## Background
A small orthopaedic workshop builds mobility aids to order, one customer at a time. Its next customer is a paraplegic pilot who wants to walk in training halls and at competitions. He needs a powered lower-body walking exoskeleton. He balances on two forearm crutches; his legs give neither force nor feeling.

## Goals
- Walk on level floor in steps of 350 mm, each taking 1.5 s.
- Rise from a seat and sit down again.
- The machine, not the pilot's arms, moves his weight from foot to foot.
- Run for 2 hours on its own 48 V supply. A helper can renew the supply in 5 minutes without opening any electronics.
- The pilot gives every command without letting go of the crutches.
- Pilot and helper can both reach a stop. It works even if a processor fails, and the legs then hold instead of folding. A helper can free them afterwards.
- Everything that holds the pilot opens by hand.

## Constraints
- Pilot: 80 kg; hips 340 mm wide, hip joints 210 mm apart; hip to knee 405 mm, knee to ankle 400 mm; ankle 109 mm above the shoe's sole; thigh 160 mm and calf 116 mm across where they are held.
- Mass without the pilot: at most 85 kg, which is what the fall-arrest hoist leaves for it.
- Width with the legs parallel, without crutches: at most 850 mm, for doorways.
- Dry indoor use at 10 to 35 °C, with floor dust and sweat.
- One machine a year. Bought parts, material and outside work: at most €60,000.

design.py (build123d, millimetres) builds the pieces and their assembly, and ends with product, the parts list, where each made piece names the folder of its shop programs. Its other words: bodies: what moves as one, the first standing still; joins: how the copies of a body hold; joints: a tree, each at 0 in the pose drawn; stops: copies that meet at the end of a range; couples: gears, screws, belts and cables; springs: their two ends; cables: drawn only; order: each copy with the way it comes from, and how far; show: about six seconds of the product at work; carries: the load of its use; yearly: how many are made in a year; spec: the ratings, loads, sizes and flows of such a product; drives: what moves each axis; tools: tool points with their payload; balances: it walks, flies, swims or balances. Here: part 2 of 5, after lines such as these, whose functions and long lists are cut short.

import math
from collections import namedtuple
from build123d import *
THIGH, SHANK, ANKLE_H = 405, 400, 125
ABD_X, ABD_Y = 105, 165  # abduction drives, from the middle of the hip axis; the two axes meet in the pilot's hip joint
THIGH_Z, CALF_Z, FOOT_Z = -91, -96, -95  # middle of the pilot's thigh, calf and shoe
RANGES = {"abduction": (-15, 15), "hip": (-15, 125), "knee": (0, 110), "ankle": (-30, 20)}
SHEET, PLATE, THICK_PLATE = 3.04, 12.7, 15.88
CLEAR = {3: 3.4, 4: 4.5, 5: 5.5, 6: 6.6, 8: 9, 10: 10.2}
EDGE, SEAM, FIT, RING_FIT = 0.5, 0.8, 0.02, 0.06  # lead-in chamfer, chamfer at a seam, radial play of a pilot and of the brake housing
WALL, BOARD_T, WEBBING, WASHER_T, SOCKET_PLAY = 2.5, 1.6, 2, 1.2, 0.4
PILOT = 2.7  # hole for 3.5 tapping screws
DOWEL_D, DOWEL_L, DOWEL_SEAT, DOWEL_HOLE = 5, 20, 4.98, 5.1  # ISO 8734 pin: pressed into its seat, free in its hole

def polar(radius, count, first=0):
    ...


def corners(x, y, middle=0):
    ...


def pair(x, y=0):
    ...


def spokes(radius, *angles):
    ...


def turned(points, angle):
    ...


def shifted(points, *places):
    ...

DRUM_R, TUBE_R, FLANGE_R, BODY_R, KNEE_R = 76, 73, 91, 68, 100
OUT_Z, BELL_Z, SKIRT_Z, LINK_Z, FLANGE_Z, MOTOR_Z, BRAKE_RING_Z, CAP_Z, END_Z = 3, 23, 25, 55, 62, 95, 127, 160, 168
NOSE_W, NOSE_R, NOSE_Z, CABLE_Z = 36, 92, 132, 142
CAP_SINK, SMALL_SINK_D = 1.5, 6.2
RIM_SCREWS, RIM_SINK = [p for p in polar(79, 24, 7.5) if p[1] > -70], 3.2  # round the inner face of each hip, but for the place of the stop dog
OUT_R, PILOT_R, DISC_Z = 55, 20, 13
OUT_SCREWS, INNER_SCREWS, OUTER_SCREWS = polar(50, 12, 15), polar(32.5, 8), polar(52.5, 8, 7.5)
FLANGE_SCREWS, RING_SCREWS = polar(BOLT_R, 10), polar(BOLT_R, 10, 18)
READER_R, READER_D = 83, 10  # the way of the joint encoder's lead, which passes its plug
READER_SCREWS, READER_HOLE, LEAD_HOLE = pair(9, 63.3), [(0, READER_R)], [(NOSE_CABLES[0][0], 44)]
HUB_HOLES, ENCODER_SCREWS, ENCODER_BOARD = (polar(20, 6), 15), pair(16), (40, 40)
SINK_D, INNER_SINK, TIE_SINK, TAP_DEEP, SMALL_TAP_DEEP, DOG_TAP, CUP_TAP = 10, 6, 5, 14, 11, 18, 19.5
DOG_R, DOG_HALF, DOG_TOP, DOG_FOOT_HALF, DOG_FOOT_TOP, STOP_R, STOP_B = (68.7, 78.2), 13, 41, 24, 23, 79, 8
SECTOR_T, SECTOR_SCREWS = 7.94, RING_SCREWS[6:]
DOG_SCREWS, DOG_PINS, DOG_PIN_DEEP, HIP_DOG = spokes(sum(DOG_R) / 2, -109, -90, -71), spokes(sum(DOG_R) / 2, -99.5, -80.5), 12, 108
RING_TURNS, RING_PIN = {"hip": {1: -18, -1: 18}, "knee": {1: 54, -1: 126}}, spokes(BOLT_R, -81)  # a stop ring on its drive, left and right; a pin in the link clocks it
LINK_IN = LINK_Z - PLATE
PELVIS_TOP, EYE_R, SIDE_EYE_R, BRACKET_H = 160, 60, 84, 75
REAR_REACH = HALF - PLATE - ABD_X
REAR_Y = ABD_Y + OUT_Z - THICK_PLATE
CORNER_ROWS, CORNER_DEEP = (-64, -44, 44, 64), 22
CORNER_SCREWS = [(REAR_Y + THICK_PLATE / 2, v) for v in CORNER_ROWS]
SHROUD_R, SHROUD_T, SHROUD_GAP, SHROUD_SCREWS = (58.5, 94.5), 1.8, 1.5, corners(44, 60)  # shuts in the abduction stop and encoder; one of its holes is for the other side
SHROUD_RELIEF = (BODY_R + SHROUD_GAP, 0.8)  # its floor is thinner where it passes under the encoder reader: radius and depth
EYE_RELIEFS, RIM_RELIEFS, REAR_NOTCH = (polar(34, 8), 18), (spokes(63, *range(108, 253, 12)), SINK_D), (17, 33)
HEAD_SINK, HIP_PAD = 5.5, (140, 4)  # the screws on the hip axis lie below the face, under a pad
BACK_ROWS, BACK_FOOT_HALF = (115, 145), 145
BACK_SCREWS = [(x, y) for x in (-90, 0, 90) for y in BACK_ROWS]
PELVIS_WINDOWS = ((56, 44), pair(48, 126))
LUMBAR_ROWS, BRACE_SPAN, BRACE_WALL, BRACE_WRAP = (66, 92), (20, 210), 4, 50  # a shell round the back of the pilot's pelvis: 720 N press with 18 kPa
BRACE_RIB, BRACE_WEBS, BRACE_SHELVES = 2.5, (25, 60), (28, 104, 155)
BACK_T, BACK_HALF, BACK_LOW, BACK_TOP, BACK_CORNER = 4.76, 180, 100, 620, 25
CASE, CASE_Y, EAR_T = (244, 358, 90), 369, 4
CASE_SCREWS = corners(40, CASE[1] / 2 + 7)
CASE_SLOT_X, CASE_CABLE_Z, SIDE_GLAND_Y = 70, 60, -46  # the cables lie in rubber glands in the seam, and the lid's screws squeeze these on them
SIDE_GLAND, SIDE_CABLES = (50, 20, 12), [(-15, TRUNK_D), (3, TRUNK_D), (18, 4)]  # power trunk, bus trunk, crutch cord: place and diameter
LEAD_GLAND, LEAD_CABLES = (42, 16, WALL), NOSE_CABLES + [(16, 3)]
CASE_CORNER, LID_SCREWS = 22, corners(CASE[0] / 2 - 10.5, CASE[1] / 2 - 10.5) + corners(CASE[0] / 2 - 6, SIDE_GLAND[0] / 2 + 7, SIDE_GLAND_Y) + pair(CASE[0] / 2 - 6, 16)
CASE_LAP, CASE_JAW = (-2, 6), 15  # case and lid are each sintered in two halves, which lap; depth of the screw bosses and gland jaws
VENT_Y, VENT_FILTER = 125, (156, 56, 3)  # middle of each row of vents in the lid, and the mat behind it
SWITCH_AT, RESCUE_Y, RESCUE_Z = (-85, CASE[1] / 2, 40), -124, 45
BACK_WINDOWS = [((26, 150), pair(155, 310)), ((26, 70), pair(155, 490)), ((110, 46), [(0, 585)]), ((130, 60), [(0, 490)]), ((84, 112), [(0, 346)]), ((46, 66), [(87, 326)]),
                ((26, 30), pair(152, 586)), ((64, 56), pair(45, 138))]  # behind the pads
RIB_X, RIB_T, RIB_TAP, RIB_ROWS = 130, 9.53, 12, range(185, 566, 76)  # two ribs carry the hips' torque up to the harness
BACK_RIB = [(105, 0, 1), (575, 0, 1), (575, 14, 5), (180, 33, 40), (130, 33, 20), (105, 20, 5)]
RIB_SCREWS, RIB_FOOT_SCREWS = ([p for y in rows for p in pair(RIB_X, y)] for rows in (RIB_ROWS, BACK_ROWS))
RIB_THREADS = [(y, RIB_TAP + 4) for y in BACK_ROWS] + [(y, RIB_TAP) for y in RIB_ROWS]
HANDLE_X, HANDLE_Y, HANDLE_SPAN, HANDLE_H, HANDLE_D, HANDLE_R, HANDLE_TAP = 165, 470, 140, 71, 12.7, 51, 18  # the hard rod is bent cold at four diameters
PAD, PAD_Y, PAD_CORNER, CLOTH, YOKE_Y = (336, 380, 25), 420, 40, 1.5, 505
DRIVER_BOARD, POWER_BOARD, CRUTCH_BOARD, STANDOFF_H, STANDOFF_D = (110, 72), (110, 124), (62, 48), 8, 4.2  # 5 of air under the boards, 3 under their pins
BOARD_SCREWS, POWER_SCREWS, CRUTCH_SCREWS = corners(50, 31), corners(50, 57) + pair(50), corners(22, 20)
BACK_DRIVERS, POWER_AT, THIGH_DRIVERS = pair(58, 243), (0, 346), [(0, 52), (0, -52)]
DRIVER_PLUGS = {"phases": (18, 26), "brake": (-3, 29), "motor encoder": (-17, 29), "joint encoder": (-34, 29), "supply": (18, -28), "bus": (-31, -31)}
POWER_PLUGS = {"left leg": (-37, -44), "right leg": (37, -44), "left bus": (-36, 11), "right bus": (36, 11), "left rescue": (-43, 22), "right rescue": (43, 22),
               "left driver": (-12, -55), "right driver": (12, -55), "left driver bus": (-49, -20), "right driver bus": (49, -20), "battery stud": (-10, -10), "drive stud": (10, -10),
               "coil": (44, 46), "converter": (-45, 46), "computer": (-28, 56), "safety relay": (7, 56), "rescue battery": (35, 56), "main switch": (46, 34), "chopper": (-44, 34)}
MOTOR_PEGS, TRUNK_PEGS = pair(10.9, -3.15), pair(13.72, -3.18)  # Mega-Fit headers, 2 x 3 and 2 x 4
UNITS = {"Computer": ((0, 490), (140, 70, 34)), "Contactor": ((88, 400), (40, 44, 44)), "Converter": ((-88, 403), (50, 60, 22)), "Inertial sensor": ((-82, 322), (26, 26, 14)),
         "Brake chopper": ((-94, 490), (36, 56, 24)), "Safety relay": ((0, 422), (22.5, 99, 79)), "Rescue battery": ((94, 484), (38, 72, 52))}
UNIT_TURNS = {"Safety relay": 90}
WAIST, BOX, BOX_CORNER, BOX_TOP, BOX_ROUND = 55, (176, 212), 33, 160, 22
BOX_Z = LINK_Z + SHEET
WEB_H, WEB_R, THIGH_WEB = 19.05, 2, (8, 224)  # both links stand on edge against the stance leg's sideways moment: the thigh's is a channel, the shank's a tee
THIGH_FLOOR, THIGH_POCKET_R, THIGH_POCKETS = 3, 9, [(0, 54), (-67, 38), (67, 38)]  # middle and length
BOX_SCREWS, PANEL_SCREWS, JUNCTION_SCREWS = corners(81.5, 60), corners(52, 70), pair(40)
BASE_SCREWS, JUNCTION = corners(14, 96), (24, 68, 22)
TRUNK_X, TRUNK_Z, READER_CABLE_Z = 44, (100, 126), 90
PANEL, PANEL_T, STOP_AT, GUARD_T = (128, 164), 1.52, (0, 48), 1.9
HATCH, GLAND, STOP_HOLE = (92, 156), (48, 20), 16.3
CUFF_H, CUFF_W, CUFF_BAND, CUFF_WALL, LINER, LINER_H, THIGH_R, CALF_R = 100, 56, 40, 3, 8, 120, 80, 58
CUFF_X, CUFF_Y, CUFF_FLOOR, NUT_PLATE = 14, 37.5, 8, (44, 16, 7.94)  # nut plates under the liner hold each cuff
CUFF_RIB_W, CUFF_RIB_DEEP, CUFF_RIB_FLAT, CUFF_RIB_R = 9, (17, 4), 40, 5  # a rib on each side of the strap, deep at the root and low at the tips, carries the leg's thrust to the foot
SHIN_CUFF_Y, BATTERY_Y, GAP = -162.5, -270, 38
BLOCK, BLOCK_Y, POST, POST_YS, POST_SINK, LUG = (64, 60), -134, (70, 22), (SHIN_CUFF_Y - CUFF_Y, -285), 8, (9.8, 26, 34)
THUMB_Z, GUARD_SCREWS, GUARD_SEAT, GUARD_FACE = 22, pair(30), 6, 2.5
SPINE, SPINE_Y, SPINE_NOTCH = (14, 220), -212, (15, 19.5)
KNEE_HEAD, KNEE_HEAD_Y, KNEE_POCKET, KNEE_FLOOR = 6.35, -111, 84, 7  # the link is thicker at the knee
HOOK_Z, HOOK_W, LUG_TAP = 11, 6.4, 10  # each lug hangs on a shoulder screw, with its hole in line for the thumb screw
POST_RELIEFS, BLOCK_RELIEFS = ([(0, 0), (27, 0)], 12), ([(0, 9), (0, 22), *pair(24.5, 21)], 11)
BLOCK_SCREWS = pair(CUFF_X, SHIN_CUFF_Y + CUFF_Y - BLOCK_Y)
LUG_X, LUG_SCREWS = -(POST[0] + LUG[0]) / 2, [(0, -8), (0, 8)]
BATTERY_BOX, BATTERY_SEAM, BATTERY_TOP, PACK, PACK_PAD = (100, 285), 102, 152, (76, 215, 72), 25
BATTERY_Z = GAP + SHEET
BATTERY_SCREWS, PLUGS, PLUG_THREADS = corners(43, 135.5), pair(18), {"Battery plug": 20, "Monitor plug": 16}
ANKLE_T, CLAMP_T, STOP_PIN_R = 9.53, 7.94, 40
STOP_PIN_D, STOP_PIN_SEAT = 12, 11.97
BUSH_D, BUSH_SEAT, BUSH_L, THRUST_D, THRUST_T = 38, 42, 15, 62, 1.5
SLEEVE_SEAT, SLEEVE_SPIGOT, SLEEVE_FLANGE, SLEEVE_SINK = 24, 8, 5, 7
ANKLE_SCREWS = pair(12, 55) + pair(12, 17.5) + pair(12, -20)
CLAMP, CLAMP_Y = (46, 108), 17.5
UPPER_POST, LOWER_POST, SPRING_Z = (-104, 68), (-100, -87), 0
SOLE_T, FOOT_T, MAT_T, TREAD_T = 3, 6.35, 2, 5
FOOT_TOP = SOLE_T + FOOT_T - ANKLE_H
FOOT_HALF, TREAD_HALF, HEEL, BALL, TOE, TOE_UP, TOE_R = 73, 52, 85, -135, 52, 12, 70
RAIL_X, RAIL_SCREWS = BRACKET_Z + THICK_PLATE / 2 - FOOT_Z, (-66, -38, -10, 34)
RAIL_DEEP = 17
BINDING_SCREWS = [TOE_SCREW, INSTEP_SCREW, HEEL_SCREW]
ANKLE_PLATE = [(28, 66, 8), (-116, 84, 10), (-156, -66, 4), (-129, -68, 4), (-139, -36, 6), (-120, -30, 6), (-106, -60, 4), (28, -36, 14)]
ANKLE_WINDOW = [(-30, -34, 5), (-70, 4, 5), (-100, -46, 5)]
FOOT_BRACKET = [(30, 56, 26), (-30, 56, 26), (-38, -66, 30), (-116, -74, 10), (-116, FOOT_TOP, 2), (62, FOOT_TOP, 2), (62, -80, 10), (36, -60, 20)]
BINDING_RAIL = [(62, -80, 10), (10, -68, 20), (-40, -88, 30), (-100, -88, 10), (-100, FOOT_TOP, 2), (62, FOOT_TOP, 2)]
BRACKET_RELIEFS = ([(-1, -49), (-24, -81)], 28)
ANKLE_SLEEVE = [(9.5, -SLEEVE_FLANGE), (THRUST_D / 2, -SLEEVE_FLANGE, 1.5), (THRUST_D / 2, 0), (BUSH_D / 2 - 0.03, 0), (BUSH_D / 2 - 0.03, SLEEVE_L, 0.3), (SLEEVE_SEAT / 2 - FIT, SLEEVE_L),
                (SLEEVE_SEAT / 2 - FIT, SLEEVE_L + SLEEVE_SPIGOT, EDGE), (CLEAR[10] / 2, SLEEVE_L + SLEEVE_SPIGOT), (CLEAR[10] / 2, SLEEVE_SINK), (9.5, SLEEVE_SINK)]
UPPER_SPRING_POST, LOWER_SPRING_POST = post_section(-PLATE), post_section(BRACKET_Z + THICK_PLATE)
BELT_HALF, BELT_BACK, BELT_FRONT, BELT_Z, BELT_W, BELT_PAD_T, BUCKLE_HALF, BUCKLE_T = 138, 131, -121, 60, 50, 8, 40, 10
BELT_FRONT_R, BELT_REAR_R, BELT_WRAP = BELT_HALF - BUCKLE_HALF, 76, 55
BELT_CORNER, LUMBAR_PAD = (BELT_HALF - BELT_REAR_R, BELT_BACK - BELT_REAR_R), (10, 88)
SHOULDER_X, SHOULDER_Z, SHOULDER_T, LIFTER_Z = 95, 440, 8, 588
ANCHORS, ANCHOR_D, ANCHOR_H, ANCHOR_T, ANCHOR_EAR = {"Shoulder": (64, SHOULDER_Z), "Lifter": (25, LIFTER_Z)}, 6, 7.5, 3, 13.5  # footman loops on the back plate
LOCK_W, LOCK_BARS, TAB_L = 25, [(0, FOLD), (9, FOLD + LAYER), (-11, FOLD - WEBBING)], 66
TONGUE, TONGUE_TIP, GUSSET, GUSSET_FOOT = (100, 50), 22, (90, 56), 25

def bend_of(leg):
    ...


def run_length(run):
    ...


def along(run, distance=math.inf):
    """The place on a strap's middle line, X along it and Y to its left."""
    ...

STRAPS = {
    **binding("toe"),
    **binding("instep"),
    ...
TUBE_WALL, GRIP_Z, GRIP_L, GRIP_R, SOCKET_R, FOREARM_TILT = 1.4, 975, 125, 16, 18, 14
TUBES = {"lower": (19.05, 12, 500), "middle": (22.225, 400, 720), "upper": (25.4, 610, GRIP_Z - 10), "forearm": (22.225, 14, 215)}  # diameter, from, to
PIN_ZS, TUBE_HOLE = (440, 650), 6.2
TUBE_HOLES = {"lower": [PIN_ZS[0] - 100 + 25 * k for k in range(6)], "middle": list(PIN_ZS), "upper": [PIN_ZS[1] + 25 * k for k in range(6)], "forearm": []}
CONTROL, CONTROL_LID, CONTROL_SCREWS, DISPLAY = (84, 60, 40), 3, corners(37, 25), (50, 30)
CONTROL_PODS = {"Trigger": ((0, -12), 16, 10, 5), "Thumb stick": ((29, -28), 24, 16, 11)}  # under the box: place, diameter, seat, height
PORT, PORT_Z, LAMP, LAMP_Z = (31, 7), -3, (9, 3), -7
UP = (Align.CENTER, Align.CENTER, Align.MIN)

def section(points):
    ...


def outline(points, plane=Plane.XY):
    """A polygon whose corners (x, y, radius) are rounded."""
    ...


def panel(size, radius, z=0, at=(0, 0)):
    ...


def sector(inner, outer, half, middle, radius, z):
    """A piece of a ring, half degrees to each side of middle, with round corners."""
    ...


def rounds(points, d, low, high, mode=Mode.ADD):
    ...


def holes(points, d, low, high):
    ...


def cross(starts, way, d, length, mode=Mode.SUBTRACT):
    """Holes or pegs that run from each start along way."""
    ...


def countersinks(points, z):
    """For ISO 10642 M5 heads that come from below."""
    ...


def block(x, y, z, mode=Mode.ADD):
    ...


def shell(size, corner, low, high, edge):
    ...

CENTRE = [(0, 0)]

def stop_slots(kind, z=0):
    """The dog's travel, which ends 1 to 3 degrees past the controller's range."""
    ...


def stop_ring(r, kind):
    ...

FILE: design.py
def make_knee_stop_ring():
    return stop_ring(KNEE_R, "knee")


def make_hip_stop_ring():
    return stop_ring(FLANGE_R, "hip")


def stop_sector():
    return sector(BODY_R + 0.3, FLANGE_R, 65, -75, 3, 0)


def make_abduction_stop():
    with BuildPart() as stop:
        extrude(stop_sector(), SECTOR_T)
        extrude(stop_slots("abduction")[0], SECTOR_T, mode=Mode.SUBTRACT)
        holes(SECTOR_SCREWS + FLANGE_SCREWS[7:], CLEAR[5], 0, SECTOR_T)
    return stop.part


def make_stop_dog():
    """Two dowels take the blow in shear; the long foot and three screws keep it from tipping."""
    with BuildPart() as dog:
        extrude(sector(*DOG_R, DOG_FOOT_HALF, -90, 3, OUT_Z), DOG_FOOT_TOP - OUT_Z)
        extrude(sector(*DOG_R, DOG_HALF, -90, 3, DOG_FOOT_TOP), DOG_TOP - DOG_FOOT_TOP)
        holes(DOG_SCREWS, 5, OUT_Z, OUT_Z + DOG_TAP)
        holes(DOG_PINS, DOWEL_SEAT, OUT_Z, OUT_Z + DOG_PIN_DEEP)
    return dog.part


def circuit_board(size, screws, d, pegs=(), pegged=()):
    with BuildPart() as board:
        Box(*size, BOARD_T, align=UP)
        holes(screws, d, 0, BOARD_T)
        for plug, turn in zip(pegged, (0, 180)):
            holes(shifted(turned(pegs, turn), plug), 3, 0, BOARD_T)
    return board.part


def make_encoder_board():
    return circuit_board(ENCODER_BOARD, ENCODER_SCREWS, 2.7)


def make_driver_board():
    return circuit_board(DRIVER_BOARD, BOARD_SCREWS, 3.2, MOTOR_PEGS, [DRIVER_PLUGS["phases"]])


def make_power_board():
    return circuit_board(POWER_BOARD, POWER_SCREWS, 3.2, TRUNK_PEGS, [POWER_PLUGS["left leg"], POWER_PLUGS["right leg"]])


def make_crutch_board():
    return circuit_board(CRUTCH_BOARD, CRUTCH_SCREWS, 2.7)


# ---------------------------------------------------------------- pelvis and back
PELVIS_TAPPED = shifted(FLANGE_SCREWS, *pair(ABD_X)) + [p for x, y in SECTOR_SCREWS for p in pair(ABD_X + x, y)]
LUMBAR_SCREWS = [p for y in LUMBAR_ROWS for p in pair(CUFF_X, y)]


def make_pelvis_plate():
    drives, (window, places) = pair(ABD_X), PELVIS_WINDOWS
    side = [(ABD_X, -34, 0), (ABD_X + FLANGE_R - 3, 28, 0), (BACK_FOOT_HALF, PELVIS_TOP, 12)]
    with BuildPart() as plate:
        with BuildSketch() as shape:
            add(outline(side + [(-x, y, r) for x, y, r in side[::-1]]))
            with Locations(*drives):
                Circle(FLANGE_R + 2)
            fillet([v for v in shape.vertices() if v.Y < -1], 10)
        extrude(amount=PLATE)
        holes(drives, 2 * BODY_R, 0, PLATE)
        chamfer([e for e in plate.edges().filter_by(GeomType.CIRCLE).group_by(Axis.Z)[-1] if e.is_closed], EDGE)
        for place in places:
            extrude(panel(window, 10, 0, place), PLATE, mode=Mode.SUBTRACT)
        holes(PELVIS_TAPPED, 5, 0, PLATE)
        holes(LUMBAR_SCREWS + RIB_FOOT_SCREWS, CLEAR[5], 0, PLATE)
        countersinks(RIB_FOOT_SCREWS, 0)
        holes(shifted(READER_HOLE, *drives), READER_D, 0, PLATE)
        holes(BACK_SCREWS, 6, 0, PLATE)
    return plate.part


def make_abduction_shroud():
    """Turns with the rear plate; its skirt runs close to the pelvis plate, so that no finger or strap reaches the stop dog."""
    (inner, outer), floor, top = SHROUD_R, OUT_Z + SHROUD_T, LINK_IN - SHROUD_GAP
    relief_r, relief = SHROUD_RELIEF
    with BuildPart() as shroud:
        revolve(section([(inner, OUT_Z), (outer, OUT_Z, 1), (outer, top), (outer - SHROUD_T, top, EDGE), (outer - SHROUD_T, floor, 2), (inner, floor)]), Axis.Z)
        extrude(sector(DOG_R[0] - EDGE, DOG_R[1] + EDGE, DOG_FOOT_HALF + 0.5, -90, 3, OUT_Z), SHROUD_T, mode=Mode.SUBTRACT)
        holes(CENTRE, 2 * relief_r, floor - relief, floor)
        holes(SHROUD_SCREWS, CLEAR[4], OUT_Z, floor)
    return shroud.part


def make_hip_rear_plate():
    deep, half = REAR_NOTCH
    notch = [(REAR_REACH, -half, 3), (REAR_REACH - deep, -half, 12), (REAR_REACH - deep, half, 12), (REAR_REACH, half, 3)]
    with BuildPart() as plate:
        extrude(outline([(-EYE_R, -82, 34), (REAR_REACH, -82, 3), *notch, (REAR_REACH, BRACKET_H, 3), (-EYE_R, EYE_R - 2, 52)]), THICK_PLATE)
        holes(CENTRE, 2 * PILOT_R, 0, THICK_PLATE)
        chamfer([e for e in plate.edges().group_by(Axis.Z)[-1] if e.is_closed], EDGE)
        holes(turned(OUT_SCREWS, 15) + DOG_SCREWS, CLEAR[5], 0, THICK_PLATE)
        holes(DOG_PINS, DOWEL_HOLE, 0, THICK_PLATE)
        holes(*EYE_RELIEFS, 0, THICK_PLATE)
        holes(SHROUD_SCREWS[:3], 4, 0, THICK_PLATE)
        cross([(REAR_REACH, v, THICK_PLATE / 2) for v in CORNER_ROWS], (-1, 0, 0), 8, CORNER_DEEP)
    return plate.part


def make_hip_side_plate():
    rear = REAR_Y + THICK_PLATE
    with BuildPart() as plate:
        with BuildSketch() as shape:
            Circle(SIDE_EYE_R)
            Polygon((0, -SIDE_EYE_R + 2), (rear, -BRACKET_H), (rear, BRACKET_H), (0, SIDE_EYE_R - 2), align=None)
            fillet([v for v in shape.vertices() if v.X > -SIDE_EYE_R / 2 and abs(v.Y) > 1], 10)
        extrude(amount=PLATE)
        extrude(panel((48, 90), 14, 0, (118, 0)), PLATE, mode=Mode.SUBTRACT)
        holes(CENTRE, 2 * PILOT_R, 0, PLATE)
        holes(turned(OUT_SCREWS + DOG_SCREWS, HIP_DOG), CLEAR[5], 0, PLATE)
        holes(turned(OUT_SCREWS + DOG_SCREWS, HIP_DOG), SINK_D, PLATE - HEAD_SINK, PLATE)
        holes(turned(DOG_PINS, HIP_DOG), DOWEL_HOLE, 0, PLATE)
        holes(turned(RIM_SCREWS, HIP_DOG), CLEAR[3], 0, PLATE)
        holes(turned(RIM_SCREWS, HIP_DOG), SMALL_SINK_D, PLATE - RIM_SINK, PLATE)
        holes(*EYE_RELIEFS, 0, PLATE)
        holes(*RIM_RELIEFS, 0, PLATE)
        holes(CORNER_SCREWS, CLEAR[8], 0, PLATE)
    return plate.part


def make_mirrored_hip_side_plate():
    with BuildPart() as plate:
        mirror(make_hip_side_plate(), Plane.YZ)
    return plate.part


def make_hip_pad():
    with BuildPart() as pad:
        rounds(CENTRE, HIP_PAD[0], 0, HIP_PAD[1])
    return pad.part


def unit_screws(name):
    place, size = UNITS[name]
    return shifted(polar(size[1] / 2 + 6, 2, 90 + UNIT_TURNS.get(name, 0)), place)


BACK_TAPPED = shifted(CASE_SCREWS, (0, CASE_Y)) + [p for name in UNITS for p in unit_screws(name)]
BACK_STANDOFFS = shifted(BOARD_SCREWS, *BACK_DRIVERS) + shifted(POWER_SCREWS, POWER_AT)
HANDLE_SCREWS = corners(HANDLE_X, HANDLE_SPAN / 2, HANDLE_Y)
ANCHOR_SCREWS = [p for wide, y in ANCHORS.values() for p in shifted(pair(wide / 2 + ANCHOR_EAR), *pair(SHOULDER_X, y))]


def make_back_plate():
    with BuildPart() as plate:
        extrude(outline([(-BACK_FOOT_HALF, BACK_LOW, 12), (BACK_FOOT_HALF, BACK_LOW, 12), (BACK_HALF, 240, 40), (BACK_HALF, BACK_TOP, BACK_CORNER), (-BACK_HALF, BACK_TOP, BACK_CORNER), (-BACK_HALF, 240, 40)]), BACK_T)
        for size, places in BACK_WINDOWS:
            for place in places:
                extrude(panel(size, 8, 0, place), BACK_T, mode=Mode.SUBTRACT)
        holes(BACK_SCREWS, CLEAR[6], 0, BACK_T)
        holes(BACK_TAPPED, 4, 0, BACK_T)
        holes(BACK_STANDOFFS, STANDOFF_D, 0, BACK_T)
        holes(HANDLE_SCREWS + RIB_SCREWS + RIB_FOOT_SCREWS + ANCHOR_SCREWS, CLEAR[5], 0, BACK_T)
        countersinks(HANDLE_SCREWS + RIB_SCREWS, 0)
    return plate.part


def make_back_rib():
    with BuildPart() as rib:
        extrude(outline(BACK_RIB), RIB_T)
        for x, deep in RIB_THREADS:
            cross([(x, 0, RIB_T / 2)], (0, 1, 0), 5, deep)
    return rib.part


SIDE_GLANDS = [Plane((s * CASE[0] / 2, SIDE_GLAND_Y, CASE_CABLE_Z), (0, 1, 0), (s, 0, 0)).location for s in (-1, 1)]
LEAD_GLANDS = [Plane((x, y, CASE_CABLE_Z), (1, 0, 0), (0, -1, 0)).location for x, y in pair(CASE_SLOT_X, -CASE[1] / 2)]
RESCUE_BUTTONS = [Plane((s * CASE[0] / 2, RESCUE_Y, RESCUE_Z), (0, 1, 0), (s, 0, 0)).location for s in (-1, 1)]


def gland_seats(low, high):
    """One half of the seats: a jaw between two screw bosses at each side, and a notch for each drive's leads."""
    wide, _, deep = SIDE_GLAND
    for x in (-CASE[0] / 2, CASE[0] / 2 - deep):
        block((x, x + deep), (SIDE_GLAND_Y - wide / 2 - 7, SIDE_GLAND_Y + wide / 2 + 7), (low, high))
    for size, seats in ((SIDE_GLAND, SIDE_GLANDS), (LEAD_GLAND, LEAD_GLANDS)):
        for seat in seats:
            extrude(seat * panel(size, 4), -size[2], mode=Mode.SUBTRACT)


def case_form(inset):
    with BuildPart() as form:
        extrude(panel([v - 2 * inset for v in CASE], CASE_CORNER - inset), CASE[2] - inset)
        chamfer(form.edges().group_by(Axis.Z)[-1], 10 - 0.6 * inset)
    return form.part


def below_seam(play):
    """The room of the lower halves of case and lid, with the tongue that laps under the upper ones."""
    with BuildPart() as room:
        add(case_form(WALL / 2 + play))
        block((-CASE[0], CASE[0]), (CASE_LAP[1], CASE[1]), (0, CASE[2]), Mode.SUBTRACT)
        block((-CASE[0], CASE[0]), (-CASE[1], CASE_LAP[0]), (0, CASE[2]))
    return room.part


def keep_half(upper):
    add(below_seam(-0.1 if upper else 0.1), mode=Mode.SUBTRACT if upper else Mode.INTERSECT)


def make_back_case(upper=False):
    with BuildPart() as case:
        extrude(panel(CASE, CASE_CORNER), CASE_CABLE_Z)
        add(case_form(WALL), mode=Mode.SUBTRACT)
        for x, y in CASE_SCREWS:
            extrude(panel((40, 16), 2, 0, (x, y - math.copysign(1, y))), EAR_T)
        holes(CASE_SCREWS, CLEAR[4], 0, EAR_T)
        rounds(LID_SCREWS, 11, CASE_CABLE_Z - CASE_JAW, CASE_CABLE_Z)
        gland_seats(CASE_CABLE_Z - CASE_JAW, CASE_CABLE_Z)
        holes(LID_SCREWS, PILOT, CASE_CABLE_Z - CASE_JAW, CASE_CABLE_Z)
        cross([SWITCH_AT], (0, -1, 0), 16 + SOCKET_PLAY, WALL)
        cross([(-CASE[0] / 2, RESCUE_Y, RESCUE_Z)], (1, 0, 0), 16 + SOCKET_PLAY, CASE[0])
        keep_half(upper)
    return case.part


def make_back_lid(upper=False):
    with BuildPart() as lid:
        add(case_form(0))
        add(case_form(WALL), mode=Mode.SUBTRACT)
        split(bisect_by=Plane.XY.offset(CASE_CABLE_Z))
        rounds(LID_SCREWS, 11, CASE_CABLE_Z, CASE[2])
        add(case_form(0), mode=Mode.INTERSECT)
        gland_seats(CASE_CABLE_Z, CASE_CABLE_Z + CASE_JAW)
        holes(LID_SCREWS, 3.9, CASE_CABLE_Z, CASE[2])
        holes(LID_SCREWS, 7.4, CASE_CABLE_Z + 3, CASE[2])
        with BuildSketch(Plane.XY.offset(CASE[2])):  # vents, low and high
            with GridLocations(14, 2 * VENT_Y, 11, 2):
                SlotOverall(44, 4, rotation=90)
        extrude(amount=-WALL, mode=Mode.SUBTRACT)
        keep_half(upper)
    return lid.part


def make_helper_handle():
    half = HANDLE_SPAN / 2
    with BuildPart() as handle:
        with BuildLine():
            FilletPolyline((0, -half, 0), (0, -half, HANDLE_H), (0, half, HANDLE_H), (0, half, 0), radius=HANDLE_R)
        with BuildSketch():
            with Locations((0, -half)):
                Circle(HANDLE_D / 2)
        sweep()
        holes([(0, -half), (0, half)], 5, 0, HANDLE_TAP)
    return handle.part


def make_corner_guard():
    with BuildPart() as guard:
        extrude(outline([(-44, -7, 2), (-7, -7, BACK_CORNER - 7), (-7, -44, 2), (4, -44, 2), (4, 4, BACK_CORNER + 4), (-44, 4, 2)], Plane.XY.offset(-3)), BACK_T + 6)
        extrude(panel((120.2, 120.2), BACK_CORNER + 0.1, -SOCKET_PLAY / 2, (-60, -60)), BACK_T + SOCKET_PLAY, mode=Mode.SUBTRACT)
    return guard.part


def make_lumbar_brace():
    """Y to the rear and Z up from the hip axis. The pads lie on its shell, ribs carry it to the pelvis plate, and the belt runs behind it through the ribs."""
    (low, high), foot, inside = BRACE_SPAN, ABD_Y + LINK_IN, BELT_REAR_R - WEBBING / 2
    (flat, centre), outside = BELT_CORNER, inside + BRACE_WALL
    tip = shifted(spokes(outside, 90 - BRACE_WRAP), BELT_CORNER)[0]

    def round_pelvis(r, z):
        return panel((2 * (flat + r), 2 * r + 2), r, z, (0, centre - 1))

    with BuildPart() as brace:
        for x in (x for web in BRACE_WEBS for x in (-web, web)):
            extrude(outline([(tip[1], low, 0), (foot, low, 0), (foot, PELVIS_TOP, 0), (centre + outside, high - 8, 0), (tip[1], high - 8, 0)], Plane.YZ.offset(x)), BRACE_RIB / 2, both=True)
        for z in BRACE_SHELVES:
            side = [(tip[0] - 1, tip[1], 0), (tip[0] - 1, tip[1] + 5, 0), (BRACE_WEBS[1], foot - 30, 0), (BRACE_WEBS[1], foot, 0)]
            extrude(outline(side + [(-x, y, r) for x, y, r in side[::-1]], Plane.XY.offset(z)), BRACE_RIB / 2, both=True)
        block((-BRACE_WEBS[0], BRACE_WEBS[0]), (foot - CUFF_FLOOR - 3, foot), (LUMBAR_ROWS[0] - 12, BRACE_SHELVES[1]))
        cross([(x, REAR_Y - 6, 0) for x, _ in pair(ABD_X)], (0, 1, 0), 2 * (SHROUD_R[1] + SHROUD_GAP), foot)
        extrude(round_pelvis(outside + WEBBING + 1, BELT_Z - BELT_W / 2 - 1), BELT_W + 2, mode=Mode.SUBTRACT)
        with BuildPart():
            extrude(round_pelvis(outside, low), high - low)
            extrude(Plane.XZ.offset(-tip[1]) * panel((2 * tip[0] - 2, high - low), 8, 0, (0, (low + high) / 2)), -outside, mode=Mode.INTERSECT)
        extrude(round_pelvis(inside, low), high - low, mode=Mode.SUBTRACT)
        for z in LUMBAR_ROWS:  # the nut plates go in through the shell
            extrude(Plane.XZ * panel((NUT_PLATE[0] + 0.6, NUT_PLATE[1] + 0.6), 4, 0, (0, z)), CUFF_FLOOR - foot, mode=Mode.SUBTRACT)
        cross([(x, foot, z) for x, z in LUMBAR_SCREWS], (0, -1, 0), CLEAR[5], CUFF_FLOOR)
    return brace.part


def strap_ways(margin, high, radius, thick):
    """Openings in the back pad, through which the straps reach their anchors."""
    for wide, y in ANCHORS.values():
        for place in pair(SHOULDER_X, y - PAD_Y):
            extrude(panel((wide + 2 * margin, high), radius, 0, place), thick, mode=Mode.SUBTRACT)


def make_back_foam():
    with BuildPart() as foam:
        extrude(panel(PAD, PAD_CORNER), PAD[2])
        strap_ways(ANCHOR_EAR + 6.5, 20, 7, PAD[2])
    return foam.part


def make_back_cover():
    with BuildPart() as cover:
        extrude(panel([v + 2 * CLOTH for v in PAD], PAD_CORNER + CLOTH), CLOTH)
        strap_ways(1, 11, 1, CLOTH)
    return cover.part


def make_back_yoke():
    """Doubles the cover above its cross seam."""
    with BuildPart() as yoke:
        add(make_back_cover())
        split(bisect_by=Plane((0, YOKE_Y - PAD_Y, 0), z_dir=(0, 1, 0)))
    return yoke.part


# ---------------------------------------------------------------- thigh
THIGH_EYES = [(0, THIGH / 2), (0, -THIGH / 2)]
THIGH_HOLES = shifted(FLANGE_SCREWS, *THIGH_EYES) + corners(CUFF_X, CUFF_Y)
THIGH_LEADS, THIGH_PINS = ([p for turn in (0, 180) for p in turned(shifted(points, THIGH_EYES[1]), turn)] for points in (READER_HOLE, RING_PIN))
THIGH_WEBS, NUT_WAY = pair(WAIST - THIGH_WEB[0] / 2), 10
EYE_HOLES = [p for middle in (198, 234, 306, 342) for p in spokes(80.5, middle - 6.5, middle + 6.5)]  # in the far half of each eye, under flange and stop ring
THIGH_RELIEFS = ([p for turn in (0, 180) for p in turned(shifted(EYE_HOLES, THIGH_EYES[1]), turn)], 16)


def make_thigh_link():
    with BuildPart() as link:
        with BuildSketch() as shape:
            with Locations(*THIGH_EYES):
                Circle(FLANGE_R + 2)
            Rectangle(2 * WAIST, THIGH)
            fillet([v for v in shape.vertices() if abs(abs(v.X) - WAIST) < 0.01], 30)
        extrude(amount=PLATE)
        holes(THIGH_EYES, 2 * BODY_R, 0, PLATE)
        chamfer([e for e in link.edges().group_by(Axis.Z)[-1] if e.is_closed], EDGE)
        for place in THIGH_WEBS:
            extrude(panel(THIGH_WEB, WEB_R, -WEB_H, place), WEB_H)
        for y, long in THIGH_POCKETS:
            extrude(panel((2 * (WAIST - THIGH_WEB[0]), long), THIGH_POCKET_R, 0, (0, y)), PLATE - THIGH_FLOOR, mode=Mode.SUBTRACT)
        holes(THIGH_HOLES, CLEAR[5], 0, PLATE)
        holes(corners(CUFF_X, CUFF_Y), SINK_D, PLATE - HEAD_SINK, PLATE)  # the cuff's screws lie under the driver base
        holes(JUNCTION_SCREWS, NUT_WAY, 0, PLATE)
        holes(*THIGH_RELIEFS, 0, PLATE)
        holes(THIGH_LEADS, READER_D, 0, PLATE)
        holes(THIGH_PINS, DOWEL_SEAT, 0, PLATE)
        holes(BASE_SCREWS, 5, 0, PLATE)
    return link.part


def make_thigh_pad():
    with BuildPart() as pad:
        extrude(panel((2 * WAIST, 196), 8), LINER)
        extrude(panel((CUFF_W + 4, CUFF_H + 4), 2), LINER, mode=Mode.SUBTRACT)
    return pad.part


def make_driver_base():
    with BuildPart() as base:
        extrude(panel(BOX, BOX_CORNER), SHEET)
        holes(BASE_SCREWS, CLEAR[5], 0, SHEET)
        holes(BOX_SCREWS, 3.9, 0, SHEET)
        holes(JUNCTION_SCREWS, CLEAR[4], 0, SHEET)
        holes(shifted(BOARD_SCREWS, *THIGH_DRIVERS), STANDOFF_D, 0, SHEET)
    return base.part


def make_driver_box():
    with BuildPart() as box:
        add(shell(BOX, BOX_CORNER, BOX_Z, BOX_TOP, BOX_ROUND))
        rounds(BOX_SCREWS, 10, BOX_Z, BOX_Z + 16)
        holes(BOX_SCREWS, PILOT, BOX_Z, BOX_Z + 13)
        rounds(PANEL_SCREWS, 9, BOX_TOP - 15, BOX_TOP - 1)
        holes(PANEL_SCREWS, PILOT, BOX_TOP - 13, BOX_TOP)
        extrude(panel(HATCH, 8, BOX_TOP - WALL), WALL, mode=Mode.SUBTRACT)  # reaches the plugs, under the panel
        with BuildSketch(Plane.XZ):  # cable ways in both ends
            with Locations((0, CABLE_Z)):
                SlotOverall(38, 20)
            with Locations(*pair(TRUNK_X, sum(TRUNK_Z) / 2)):
                SlotOverall(*GLAND, rotation=90)
            with Locations((0, READER_CABLE_Z)):
                Circle(6)
        extrude(amount=BOX[1], both=True, mode=Mode.SUBTRACT)
    return box.part


def make_thigh_panel():
    with BuildPart() as plate:
        extrude(panel(PANEL, 10), PANEL_T)
        holes(PANEL_SCREWS, 3.9, 0, PANEL_T)
        holes([STOP_AT], STOP_HOLE, 0, PANEL_T)  # IEC 60947 panel hole 16
    return plate.part


def make_stop_guard():
    with BuildPart() as guard:
        extrude(panel((44, 54), 6), 30)
        block((-22, 22), (-22, 22), (GUARD_T, 30), Mode.SUBTRACT)
        holes(CENTRE, STOP_HOLE, 0, GUARD_T)
    return guard.part


def cuff(leg, reach):
    """A crescent round the leg (Z), on a foot that reaches the link at X; the strap runs between two ribs and through the foot."""
    r = leg + LINER
    rib = [2 * (r + deep) for deep in CUFF_RIB_DEEP]
    with BuildPart() as half:
        rounds([(CUFF_WALL, 0)], 2 * (r + CUFF_WALL), -CUFF_H / 2, CUFF_H / 2)
        for z in (CUFF_BAND / 2, -CUFF_BAND / 2 - CUFF_RIB_W):
            extrude(panel(rib, (rib[1] - CUFF_RIB_FLAT) / 2, z), CUFF_RIB_W)
        with BuildSketch(Plane.XZ):
            with Locations((r + 8, 0)):
                RectangleRounded(2 * r, CUFF_H, 30)
        extrude(amount=2 * r, both=True, mode=Mode.INTERSECT)
        block((r / 2, reach), (-CUFF_W / 2, CUFF_W / 2), (-CUFF_H / 2, CUFF_H / 2))
        holes(CENTRE, 2 * r, -CUFF_H, CUFF_H)
        with BuildSketch():
            with Locations((CUFF_WALL, 0)):
                Circle(r + CUFF_WALL + 6.5)
                Circle(r + CUFF_WALL, mode=Mode.SUBTRACT)
        extrude(amount=CUFF_BAND / 2, both=True, mode=Mode.SUBTRACT)
        with BuildSketch(Plane.YZ):
            with GridLocations(0, 2 * CUFF_Y, 1, 2):
                RectangleRounded(NUT_PLATE[0] + 0.6, NUT_PLATE[1] + 0.6, 4)
        extrude(amount=reach - CUFF_FLOOR, mode=Mode.SUBTRACT)
        cross([(reach, y, z) for y, z in corners(CUFF_X, CUFF_Y)], (-1, 0, 0), CLEAR[5], CUFF_FLOOR)
    return half.part


def make_thigh_cuff():
    reach = LINK_IN - THIGH_Z
    with BuildPart() as half:
        add(cuff(THIGH_R, reach))
        fillet([e for e in half.edges().filter_by(Axis.Z) if round(e.length) == CUFF_RIB_W and round(2 * abs(e.center().Y)) == CUFF_W], CUFF_RIB_R)
        extrude(Plane.YZ.offset(reach) * panel((CUFF_W - 10, 50), 4), -29, mode=Mode.SUBTRACT)  # the foot is hollow
    return half.part


def make_shin_cuff():
    return cuff(CALF_R, -PLATE - CALF_Z)


def make_nut_plate():
    with BuildPart() as plate:
        extrude(panel(NUT_PLATE, 4), NUT_PLATE[2])
        holes(pair(CUFF_X), 5, 0, NUT_PLATE[2])
    return plate.part


# ---------------------------------------------------------------- shank
SHANK_HOLES = OUT_SCREWS + DOG_SCREWS + corners(CUFF_X, CUFF_Y, SHIN_CUFF_Y) + pair(CUFF_X, POST_YS[1])


def make_shank_link():
    with BuildPart() as link:
        with BuildSketch() as shape:
            Circle(EYE_R + 2)
            Polygon((-36, 0), (-28, -SHANK - 42), (28, -SHANK - 42), (36, 0), align=None)
            fillet([v for v in shape.vertices() if v.Y < -1], 27)
        extrude(amount=PLATE)
        extrude(shape.sketch, -KNEE_HEAD)
        block((-EYE_R, EYE_R), (-2 * SHANK, KNEE_HEAD_Y), (-KNEE_HEAD, 0), Mode.SUBTRACT)
        extrude(panel(SPINE, WEB_R, PLATE, (0, SPINE_Y)), WEB_H)
        holes(CENTRE, KNEE_POCKET, -KNEE_HEAD, PLATE - KNEE_FLOOR)
        holes(CENTRE, 2 * PILOT_R, 0, PLATE)
        holes(SHANK_HOLES, CLEAR[5], 0, PLATE)
        holes(OUT_SCREWS + DOG_SCREWS, SINK_D, -KNEE_HEAD, 0)
        holes(DOG_PINS, DOWEL_HOLE, -KNEE_HEAD, PLATE)
        holes(GUARD_SCREWS, 4, 0, PLATE)
        holes(shifted(ANKLE_SCREWS, (0, -SHANK)), CLEAR[6], 0, PLATE)
        holes([(0, -SHANK)], CLEAR[10], 0, PLATE)
    return link.part


def make_knee_guard():
    """Keeps the metal off the pilot's knee; its bosses stand on the floor of the link's pocket."""
    face = KNEE_FLOOR - PLATE - KNEE_HEAD
    with BuildPart() as guard:
        revolve(section([(0, face - GUARD_FACE), (EYE_R + 2, face - GUARD_FACE, 1.5), (EYE_R + 2, face), (0, face)]), Axis.Z)
        rounds(GUARD_SCREWS, 14, face, 0)
        holes(GUARD_SCREWS, CLEAR[4], face, 0)
        holes(GUARD_SCREWS, 8.6, face - GUARD_FACE, -GUARD_SEAT)
    return guard.part


def spine_notch():
    block((-SPINE_NOTCH[0] / 2, SPINE_NOTCH[0] / 2), (-BLOCK[1], BLOCK[1]), (0, SPINE_NOTCH[1]), Mode.SUBTRACT)


def make_battery_rest():
    with BuildPart() as rest:
        extrude(panel(BLOCK, 3), GAP)
        extrude(panel((54, 25), 7, 0, (0, -12)), GAP, mode=Mode.SUBTRACT)
        holes(BLOCK_SCREWS, CLEAR[5], 0, GAP)
        holes(BLOCK_SCREWS, SINK_D, GAP - POST_SINK, GAP)
        holes(*BLOCK_RELIEFS, 0, GAP)
        spine_notch()
    return rest.part


def make_battery_post():
    with BuildPart() as post:
        extrude(panel(POST, 3), GAP)
        holes(pair(CUFF_X), CLEAR[5], 0, GAP)
        holes(pair(CUFF_X), SINK_D, GAP - POST_SINK, GAP)
        holes(*POST_RELIEFS, 0, GAP)
        spine_notch()
        cross([(-POST[0] / 2, 0, z) for z in (THUMB_Z, HOOK_Z)], (1, 0, 0), 5, TAP_DEEP)
    return post.part


def make_battery_lug():
    """X up the shank, Y outward from it; the hook is open below."""
    thick, wide, high = LUG
    with BuildPart() as lug:
        with BuildSketch() as shape:
            add(panel((wide, high), 1.5, 0, (0, GAP - high / 2)))
            with Locations((-wide / 2, HOOK_Z)):
                SlotCenterToCenter(wide - 0.4, HOOK_W, mode=Mode.SUBTRACT)
            fillet([v for v in shape.vertices().group_by(Axis.X)[0] if abs(abs(v.Y - HOOK_Z) - HOOK_W / 2) < 0.01], 2)
        extrude(amount=thick)
        holes([(0, THUMB_Z)], CLEAR[5], 0, thick)
        cross([(x, GAP, thick / 2) for _, x in LUG_SCREWS], (0, -1, 0), 4, LUG_TAP)
    return lug.part


def make_battery_base():
    with BuildPart() as base:
        extrude(panel([v + 2 for v in BATTERY_BOX], 5), SHEET)
        holes(BATTERY_SCREWS, 3.9, 0, SHEET)
        holes(shifted(LUG_SCREWS, *[(LUG_X, y - BATTERY_Y) for y in POST_YS]), CLEAR[4], 0, SHEET)
    return base.part


def make_battery_tray():
    with BuildPart() as tray:
        extrude(panel(BATTERY_BOX, 4, BATTERY_Z), BATTERY_SEAM - BATTERY_Z)
        chamfer(tray.edges().group_by(Axis.Z)[-1], 1)
        extrude(panel([v - 2 * WALL for v in BATTERY_BOX], 1.5, BATTERY_Z), BATTERY_SEAM - BATTERY_Z, mode=Mode.SUBTRACT)
        with BuildSketch(Plane.XY.offset(BATTERY_Z)):  # ribs that hold the pack
            with GridLocations(0, 70, 1, 4):
                Rectangle(BATTERY_BOX[0] - 4, 2)
            with GridLocations(40, 0, 2, 1):
                Rectangle(2, BATTERY_BOX[1] - 4)
            Rectangle(PACK[0] + 1.2, PACK[1] + 2, mode=Mode.SUBTRACT)
        extrude(amount=BATTERY_SEAM - BATTERY_Z)
        rounds(BATTERY_SCREWS, 11.6, BATTERY_Z, BATTERY_SEAM)
        holes(BATTERY_SCREWS, PILOT, BATTERY_Z, BATTERY_Z + 13)
        holes(BATTERY_SCREWS, PILOT, BATTERY_SEAM - 13, BATTERY_SEAM)
    return tray.part

def make_battery_lid():
    with BuildPart() as lid:
        add(shell(BATTERY_BOX, 4, BATTERY_SEAM, BATTERY_TOP, 2))
        block((-0.6, 0.6), (-BATTERY_BOX[1], BATTERY_BOX[1]), (BATTERY_TOP - 0.6, BATTERY_TOP), Mode.SUBTRACT)
        rounds(BATTERY_SCREWS, 11.6, BATTERY_SEAM, BATTERY_TOP - 2)
        holes(BATTERY_SCREWS, 3.9, BATTERY_SEAM, BATTERY_TOP)
        holes(BATTERY_SCREWS, 8, BATTERY_SEAM + 3, BATTERY_TOP)
        for place, d in zip(PLUGS, PLUG_THREADS.values()):
            holes([place], d + 0.3, BATTERY_TOP - WALL, BATTERY_TOP)
    return lid.part


def make_battery_pad():
    with BuildPart() as pad:
        extrude(panel((60, 60), 4), PACK_PAD)
    return pad.part


# ---------------------------------------------------------------- ankle and foot
def make_ankle_plate():
    low, high = RANGES["ankle"]
    with BuildPart() as plate:
        extrude(outline(ANKLE_PLATE), ANKLE_T)
        with BuildSketch():  # the stop pin's travel
            with BuildLine(mode=Mode.PRIVATE):
                travel = CenterArc((0, 0), STOP_PIN_R, 90 - high, high - low)
            SlotArc(travel, STOP_PIN_D + 0.2)
        extrude(amount=ANKLE_T, dir=(0, 0, 1), mode=Mode.SUBTRACT)
        holes(ANKLE_SCREWS + [UPPER_POST], 6, 0, ANKLE_T)
        holes(CENTRE, SLEEVE_SEAT, 0, ANKLE_T)
        extrude(outline(ANKLE_WINDOW), ANKLE_T, mode=Mode.SUBTRACT)
    return plate.part


def make_ankle_clamp():
    with BuildPart() as clamp:
        with BuildSketch():
            with Locations((0, CLAMP_Y)):
                SlotOverall(CLAMP[1], CLAMP[0], rotation=90)
        extrude(amount=CLAMP_T)
        holes(ANKLE_SCREWS, CLEAR[6], 0, CLAMP_T)
        holes(CENTRE, CLEAR[10], 0, CLAMP_T)
    return clamp.part


def make_ankle_trim():
    with BuildPart() as trim:
        with BuildSketch():
            with Locations((0, CLAMP_Y)):
                SlotOverall(CLAMP[1] + 10, CLAMP[0] + 10, rotation=90)
                SlotOverall(CLAMP[1] + 0.4, CLAMP[0] + 0.4, rotation=90, mode=Mode.SUBTRACT)
        extrude(amount=CLAMP_T + 1)
        chamfer(trim.edges().group_by(Axis.Z)[-1], 1)
    return trim.part


def foot_rail(points):
    with BuildPart() as rail:
        extrude(outline(points), THICK_PLATE)
        holes(BINDING_SCREWS, 5, 0, THICK_PLATE)
        cross([(x, FOOT_TOP, THICK_PLATE / 2) for x in RAIL_SCREWS], (0, 1, 0), 5, RAIL_DEEP)
    return rail.part


def make_foot_bracket():
    with BuildPart() as bracket:
        add(foot_rail(FOOT_BRACKET))
        holes(CENTRE, BUSH_SEAT, 0, THICK_PLATE)
        holes(*BRACKET_RELIEFS, 0, THICK_PLATE)
        holes([(0, STOP_PIN_R)], STOP_PIN_SEAT, 0, THICK_PLATE)
        holes([LOWER_POST], 6, 0, THICK_PLATE)
    return bracket.part


def make_binding_rail():
    return foot_rail(BINDING_RAIL)


def turned_piece(points):
    with BuildPart() as piece:
        revolve(section(points), Axis.Z)
    return piece.part


def make_ankle_sleeve():
    return turned_piece(ANKLE_SLEEVE)


def make_upper_spring_post():
    return turned_piece(UPPER_SPRING_POST)


def make_lower_spring_post():
    return turned_piece(LOWER_SPRING_POST)


def heel_outline(half):
    waist = [(FOOT_HALF, -120, 3), (half, -120, 3)] if half < FOOT_HALF else []
    side = [(FOOT_HALF, BALL, 0), *waist, (half, HEEL, 22 if half == FOOT_HALF else 30)]
    return side + [(-x, y, r) for x, y, r in side[::-1]]


TOE_OUTLINE = [(-FOOT_HALF, 0, 0), (-FOOT_HALF, -12, 20), (-48, -TOE, 20), (48, -TOE, 20), (FOOT_HALF, -12, 20), (FOOT_HALF, 0, 0)]
FOOT_SCREWS = [(x, y) for x in (-RAIL_X, RAIL_X) for y in RAIL_SCREWS]
SOLE_HOLES = (FOOT_SCREWS, 12)  # the screws come out through the sole


def foot_layer(z, thick, half):
    """A layer of the foot, z above the floor: flat to the ball, then rolled up to the toe."""
    roll = Axis((0, BALL, TOE_R), (-1, 0, 0))
    toe = Plane(Pos(0, BALL, TOE_R) * Rot(-TOE_UP, 0, 0) * Pos(0, 0, z - TOE_R))
    with BuildPart() as layer:
        extrude(outline(heel_outline(half), Plane.XY.offset(z)), thick)
        revolve(layer.faces().sort_by(Axis.Y)[0], roll, TOE_UP)
        extrude(outline(TOE_OUTLINE, toe), thick)
    return layer.part


def make_sole():
    with BuildPart() as sole:
        add(foot_layer(0, SOLE_T, FOOT_HALF))
        holes(*SOLE_HOLES, 0, SOLE_T)
    return sole.part


def make_foot_plate():
    with BuildPart() as plate:
        add(foot_layer(SOLE_T, FOOT_T, FOOT_HALF))
        holes(FOOT_SCREWS, CLEAR[5], SOLE_T, SOLE_T + FOOT_T)
        countersinks(FOOT_SCREWS, SOLE_T)
    return plate.part


def make_pressure_mat():
    return foot_layer(SOLE_T + FOOT_T, MAT_T, TREAD_HALF)


def make_tread():
    return foot_layer(SOLE_T + FOOT_T + MAT_T, TREAD_T, TREAD_HALF)


# ---------------------------------------------------------------- straps and padding
def strap(name):
    """Leg by leg, from each cross-section to the next; at a fold these are slanted."""
    thick, wide, run, _, punched = STRAPS[name]
    slants = [0, *[bend_of(leg)[2] for leg in run], 0]

    def cut(distance, slant):
        with BuildSketch(Plane(along(run, distance) * Rot(0, slant + 90, 0)), mode=Mode.PRIVATE) as sketch:
            Rectangle(wide / math.cos(math.radians(slant)), thick)
        return sketch.sketch

    with BuildPart() as band:
        for k, leg in enumerate(run):
            (radius, angle, slant), start, length, place = bend_of(leg), run_length(run[:k]), run_length([leg]), along(run[:k])
            if slant:
                loft([cut(start + length * n / 12, slant) for n in range(13)])
            elif radius:
                side = math.copysign(1, angle)
                revolve(cut(start, 0), Axis((0, side * radius, 0), (0, 0, side)).located(place), abs(angle))
            else:
                first, last = (wide / 2 * math.tan(math.radians(slants[n])) for n in (k, k + 2))
                with BuildSketch(Plane(place * Plane.XZ.location)):
                    Polygon((-first, -wide / 2), (length - last, -wide / 2), (length + last, wide / 2), (first, wide / 2), align=None)
                extrude(amount=thick / 2, both=True)
        for distance, d in punched:
            with Locations(along(run, distance % run_length(run)) * Rot(90, 0, 0)):
                Cylinder(d / 2, 2 * thick, mode=Mode.SUBTRACT)
    return band.part


def make_toe_strap():
    return strap("toe strap")


def make_instep_strap():
    return strap("instep strap")


def make_heel_strap():
    return strap("heel strap")


def make_thigh_liner():
    return strap("thigh liner")


def make_shin_liner():
    return strap("shin liner")


def make_thigh_strap():
    return strap("thigh strap")


def make_shin_strap():
    return strap("shin strap")


def make_thigh_cover():
    return strap("thigh cover")


def make_long_thigh_strap():
    return strap("long thigh strap")


def make_liner_binding():
    return strap("liner binding")


def make_cover_strap():
    return strap("cover strap")


def make_belt_pad():
    return strap("belt pad")


def make_belt_cover():
    return strap("belt cover")


def make_hip_belt():
    return strap("hip belt")


def make_back_border():
    return strap("back border")


def make_shoulder_strap():
    return strap("shoulder strap")


def make_shoulder_pad():
    return strap("shoulder pad")


def make_side_strap():
    return strap("side strap")


def make_long_side_strap():
    return strap("long side strap")


def make_front_strap():
    return strap("front strap")


def make_lifter_tab():
    return strap("lifter tab")


def make_lumbar_pad():
    return strap("lumbar pad")


def make_strap_tongue():
    with BuildPart() as tongue:
        with BuildSketch():
            SlotOverall(*TONGUE)
        extrude(amount=WEBBING)
    return tongue.part


def make_gusset():
    (long, wide), tip = GUSSET, LOCK_W / 2 + 1
    with BuildPart() as gusset:
        extrude(outline([(0, -wide / 2, 2), (long, -tip, 2), (long, tip, 2), (0, wide / 2, 2)]), WEBBING)
    return gusset.part


def make_chest_strap():
    return strap("chest strap")


def make_shoulder_tab():
    return strap("shoulder tab")


def make_lifter_strap():
    return strap("lifter strap")


# ---------------------------------------------------------------- crutches
FOREARM = Pos(0, 0, GRIP_Z) * Rot(-FOREARM_TILT, 0, 0)


def crutch_tube(name):
    d, low, high = TUBES[name]
    with BuildPart() as tube:
        rounds(CENTRE, d, low, high)
        holes(CENTRE, d - 2 * TUBE_WALL, low, high)
        for z in TUBE_HOLES[name]:
            cross([(0, -d, z)], (0, 1, 0), TUBE_HOLE, 2 * d)
    return tube.part


def make_lower_tube():
    return crutch_tube("lower")


def make_middle_tube():
    return crutch_tube("middle")


def make_upper_tube():
    return crutch_tube("upper")


def make_forearm_tube():
    return crutch_tube("forearm")


def collar(inner, outer):
    (small, _, _), (large, z, _) = TUBES[inner], TUBES[outer]
    return turned_piece([(small / 2 + 0.3, z - 8), (large / 2 + 3, z - 8, 2), (large / 2 + 3, z + 18, 1.5), ((large + SOCKET_PLAY) / 2, z + 18), ((large + SOCKET_PLAY) / 2, z), (small / 2 + 0.3, z)])


def make_lower_collar():
    return collar("lower", "middle")


def make_upper_collar():
    return collar("middle", "upper")


def make_crutch_grip():
    with BuildPart() as grip:
        revolve(section([(0, GRIP_Z - 110), (15, GRIP_Z - 110), (SOCKET_R + 1, GRIP_Z - 40), (SOCKET_R + 1, GRIP_Z + 18, 2), (0, GRIP_Z + 18)]), Axis.Z)
        cross([(0, 0, GRIP_Z)], (0, -1, 0), 2 * GRIP_R, GRIP_L, Mode.ADD)
        with Locations(FOREARM):
            Cylinder(GRIP_R + 0.5, 64, align=UP)
        with Locations(FOREARM * Pos(0, 0, TUBES["forearm"][1])):
            Cylinder((TUBES["forearm"][0] + SOCKET_PLAY) / 2, 60, align=UP, mode=Mode.SUBTRACT)
        holes(CENTRE, TUBES["upper"][0] + SOCKET_PLAY, GRIP_Z - 110, TUBES["upper"][2])
        cross([(0, -GRIP_L, GRIP_Z)], (0, 1, 0), 8, GRIP_L + 25)  # cable way
        cross([(0, -GRIP_L, GRIP_Z)], (0, 1, 0), 20 + SOCKET_PLAY, 22)
    return grip.part


def make_forearm_cuff():
    d, _, top = TUBES["forearm"]
    with BuildPart() as band:
        rounds([(0, -56)], 90, top - 32, top + 6)
        rounds(CENTRE, d + 9, top - 50, top + 6)
        holes([(0, -56)], 82, top - 50, top + 6)
        block((-16, 16), (-110, -56), (top - 50, top + 6), Mode.SUBTRACT)
        holes(CENTRE, d + SOCKET_PLAY, top - 50, top)
    return band.part


def make_plug_housing():
    with BuildPart() as pod:
        extrude(panel((42, 42), 8, 26), 30)  # collar on the grip's upper socket
        extrude(outline([(18, 56, 0), (18, 26, 0), (38, -42, 3), (62, -42, 8), (50, 30, 20), (26, 56, 3)], Plane.YZ), 16, both=True)
        with BuildSketch(Plane.YZ):  # three ribs along each flank
            with Locations((42, -12)), GridLocations(8, 0, 3, 1):
                SlotOverall(48, 3, rotation=-77)
        extrude(amount=17.5, both=True)
        holes(CENTRE, 2 * GRIP_R + 1 + SOCKET_PLAY, 0, 60)
        extrude(outline([(16, 14, 0), (24, -12, 0), (44, -20, 3), (44, -44, 0), (55, -44, 0), (46, 14, 8)], Plane.YZ), 5, both=True, mode=Mode.SUBTRACT)
    return pod.part


def head_spigot():
    """Goes into the grip's end, which lies at the origin."""
    cross([(0, -1, 0)], (0, 1, 0), 20, 21, Mode.ADD)
    cross([(0, -12, 0)], (0, 1, 0), 8, 32)


CONTROL_AT, CONTROL_LOW = (0, -CONTROL[1] / 2), -17
CONTROL_TOP, CRUTCH_BOARD_Z, CONTROL_BUTTON = CONTROL_LOW + CONTROL[2], CONTROL_LOW + 7, (8, -CONTROL[1], 8)
PORT_AT = Plane((-CONTROL[0] / 2, CONTROL_AT[1], PORT_Z), (0, 1, 0), (-1, 0, 0)).location
LAMP_AT = Plane((*CONTROL_BUTTON[:2], LAMP_Z), (1, 0, 0), (0, -1, 0)).location


def make_control_box():
    with BuildPart() as box:
        extrude(panel(CONTROL, 3, CONTROL_LOW, CONTROL_AT), CONTROL[2])
        extrude(panel([v - 2 * WALL for v in CONTROL], 1, CONTROL_LOW + WALL, CONTROL_AT), CONTROL[2], mode=Mode.SUBTRACT)
        head_spigot()
        rounds(shifted(CONTROL_SCREWS, CONTROL_AT), 7, CONTROL_LOW + 1, CONTROL_TOP)
        holes(shifted(CONTROL_SCREWS, CONTROL_AT), 1.7, CONTROL_TOP - 8, CONTROL_TOP)
        rounds(shifted(CRUTCH_SCREWS, CONTROL_AT), 6, CONTROL_LOW + 1, CRUTCH_BOARD_Z)
        holes(shifted(CRUTCH_SCREWS, CONTROL_AT), 1.7, CONTROL_LOW + 1.2, CRUTCH_BOARD_Z)
        cross([CONTROL_BUTTON], (0, 1, 0), 12.3, WALL)
        for place, d, seat, high in CONTROL_PODS.values():
            rounds([place], d, CONTROL_LOW - high, CONTROL_LOW)
            holes([place], seat + SOCKET_PLAY, CONTROL_LOW - high, CONTROL_LOW + WALL)
        for wall, size in ((PORT_AT, PORT), (LAMP_AT, [v + SOCKET_PLAY for v in LAMP])):
            extrude(wall * panel(size, 1), -WALL, mode=Mode.SUBTRACT)
    return box.part
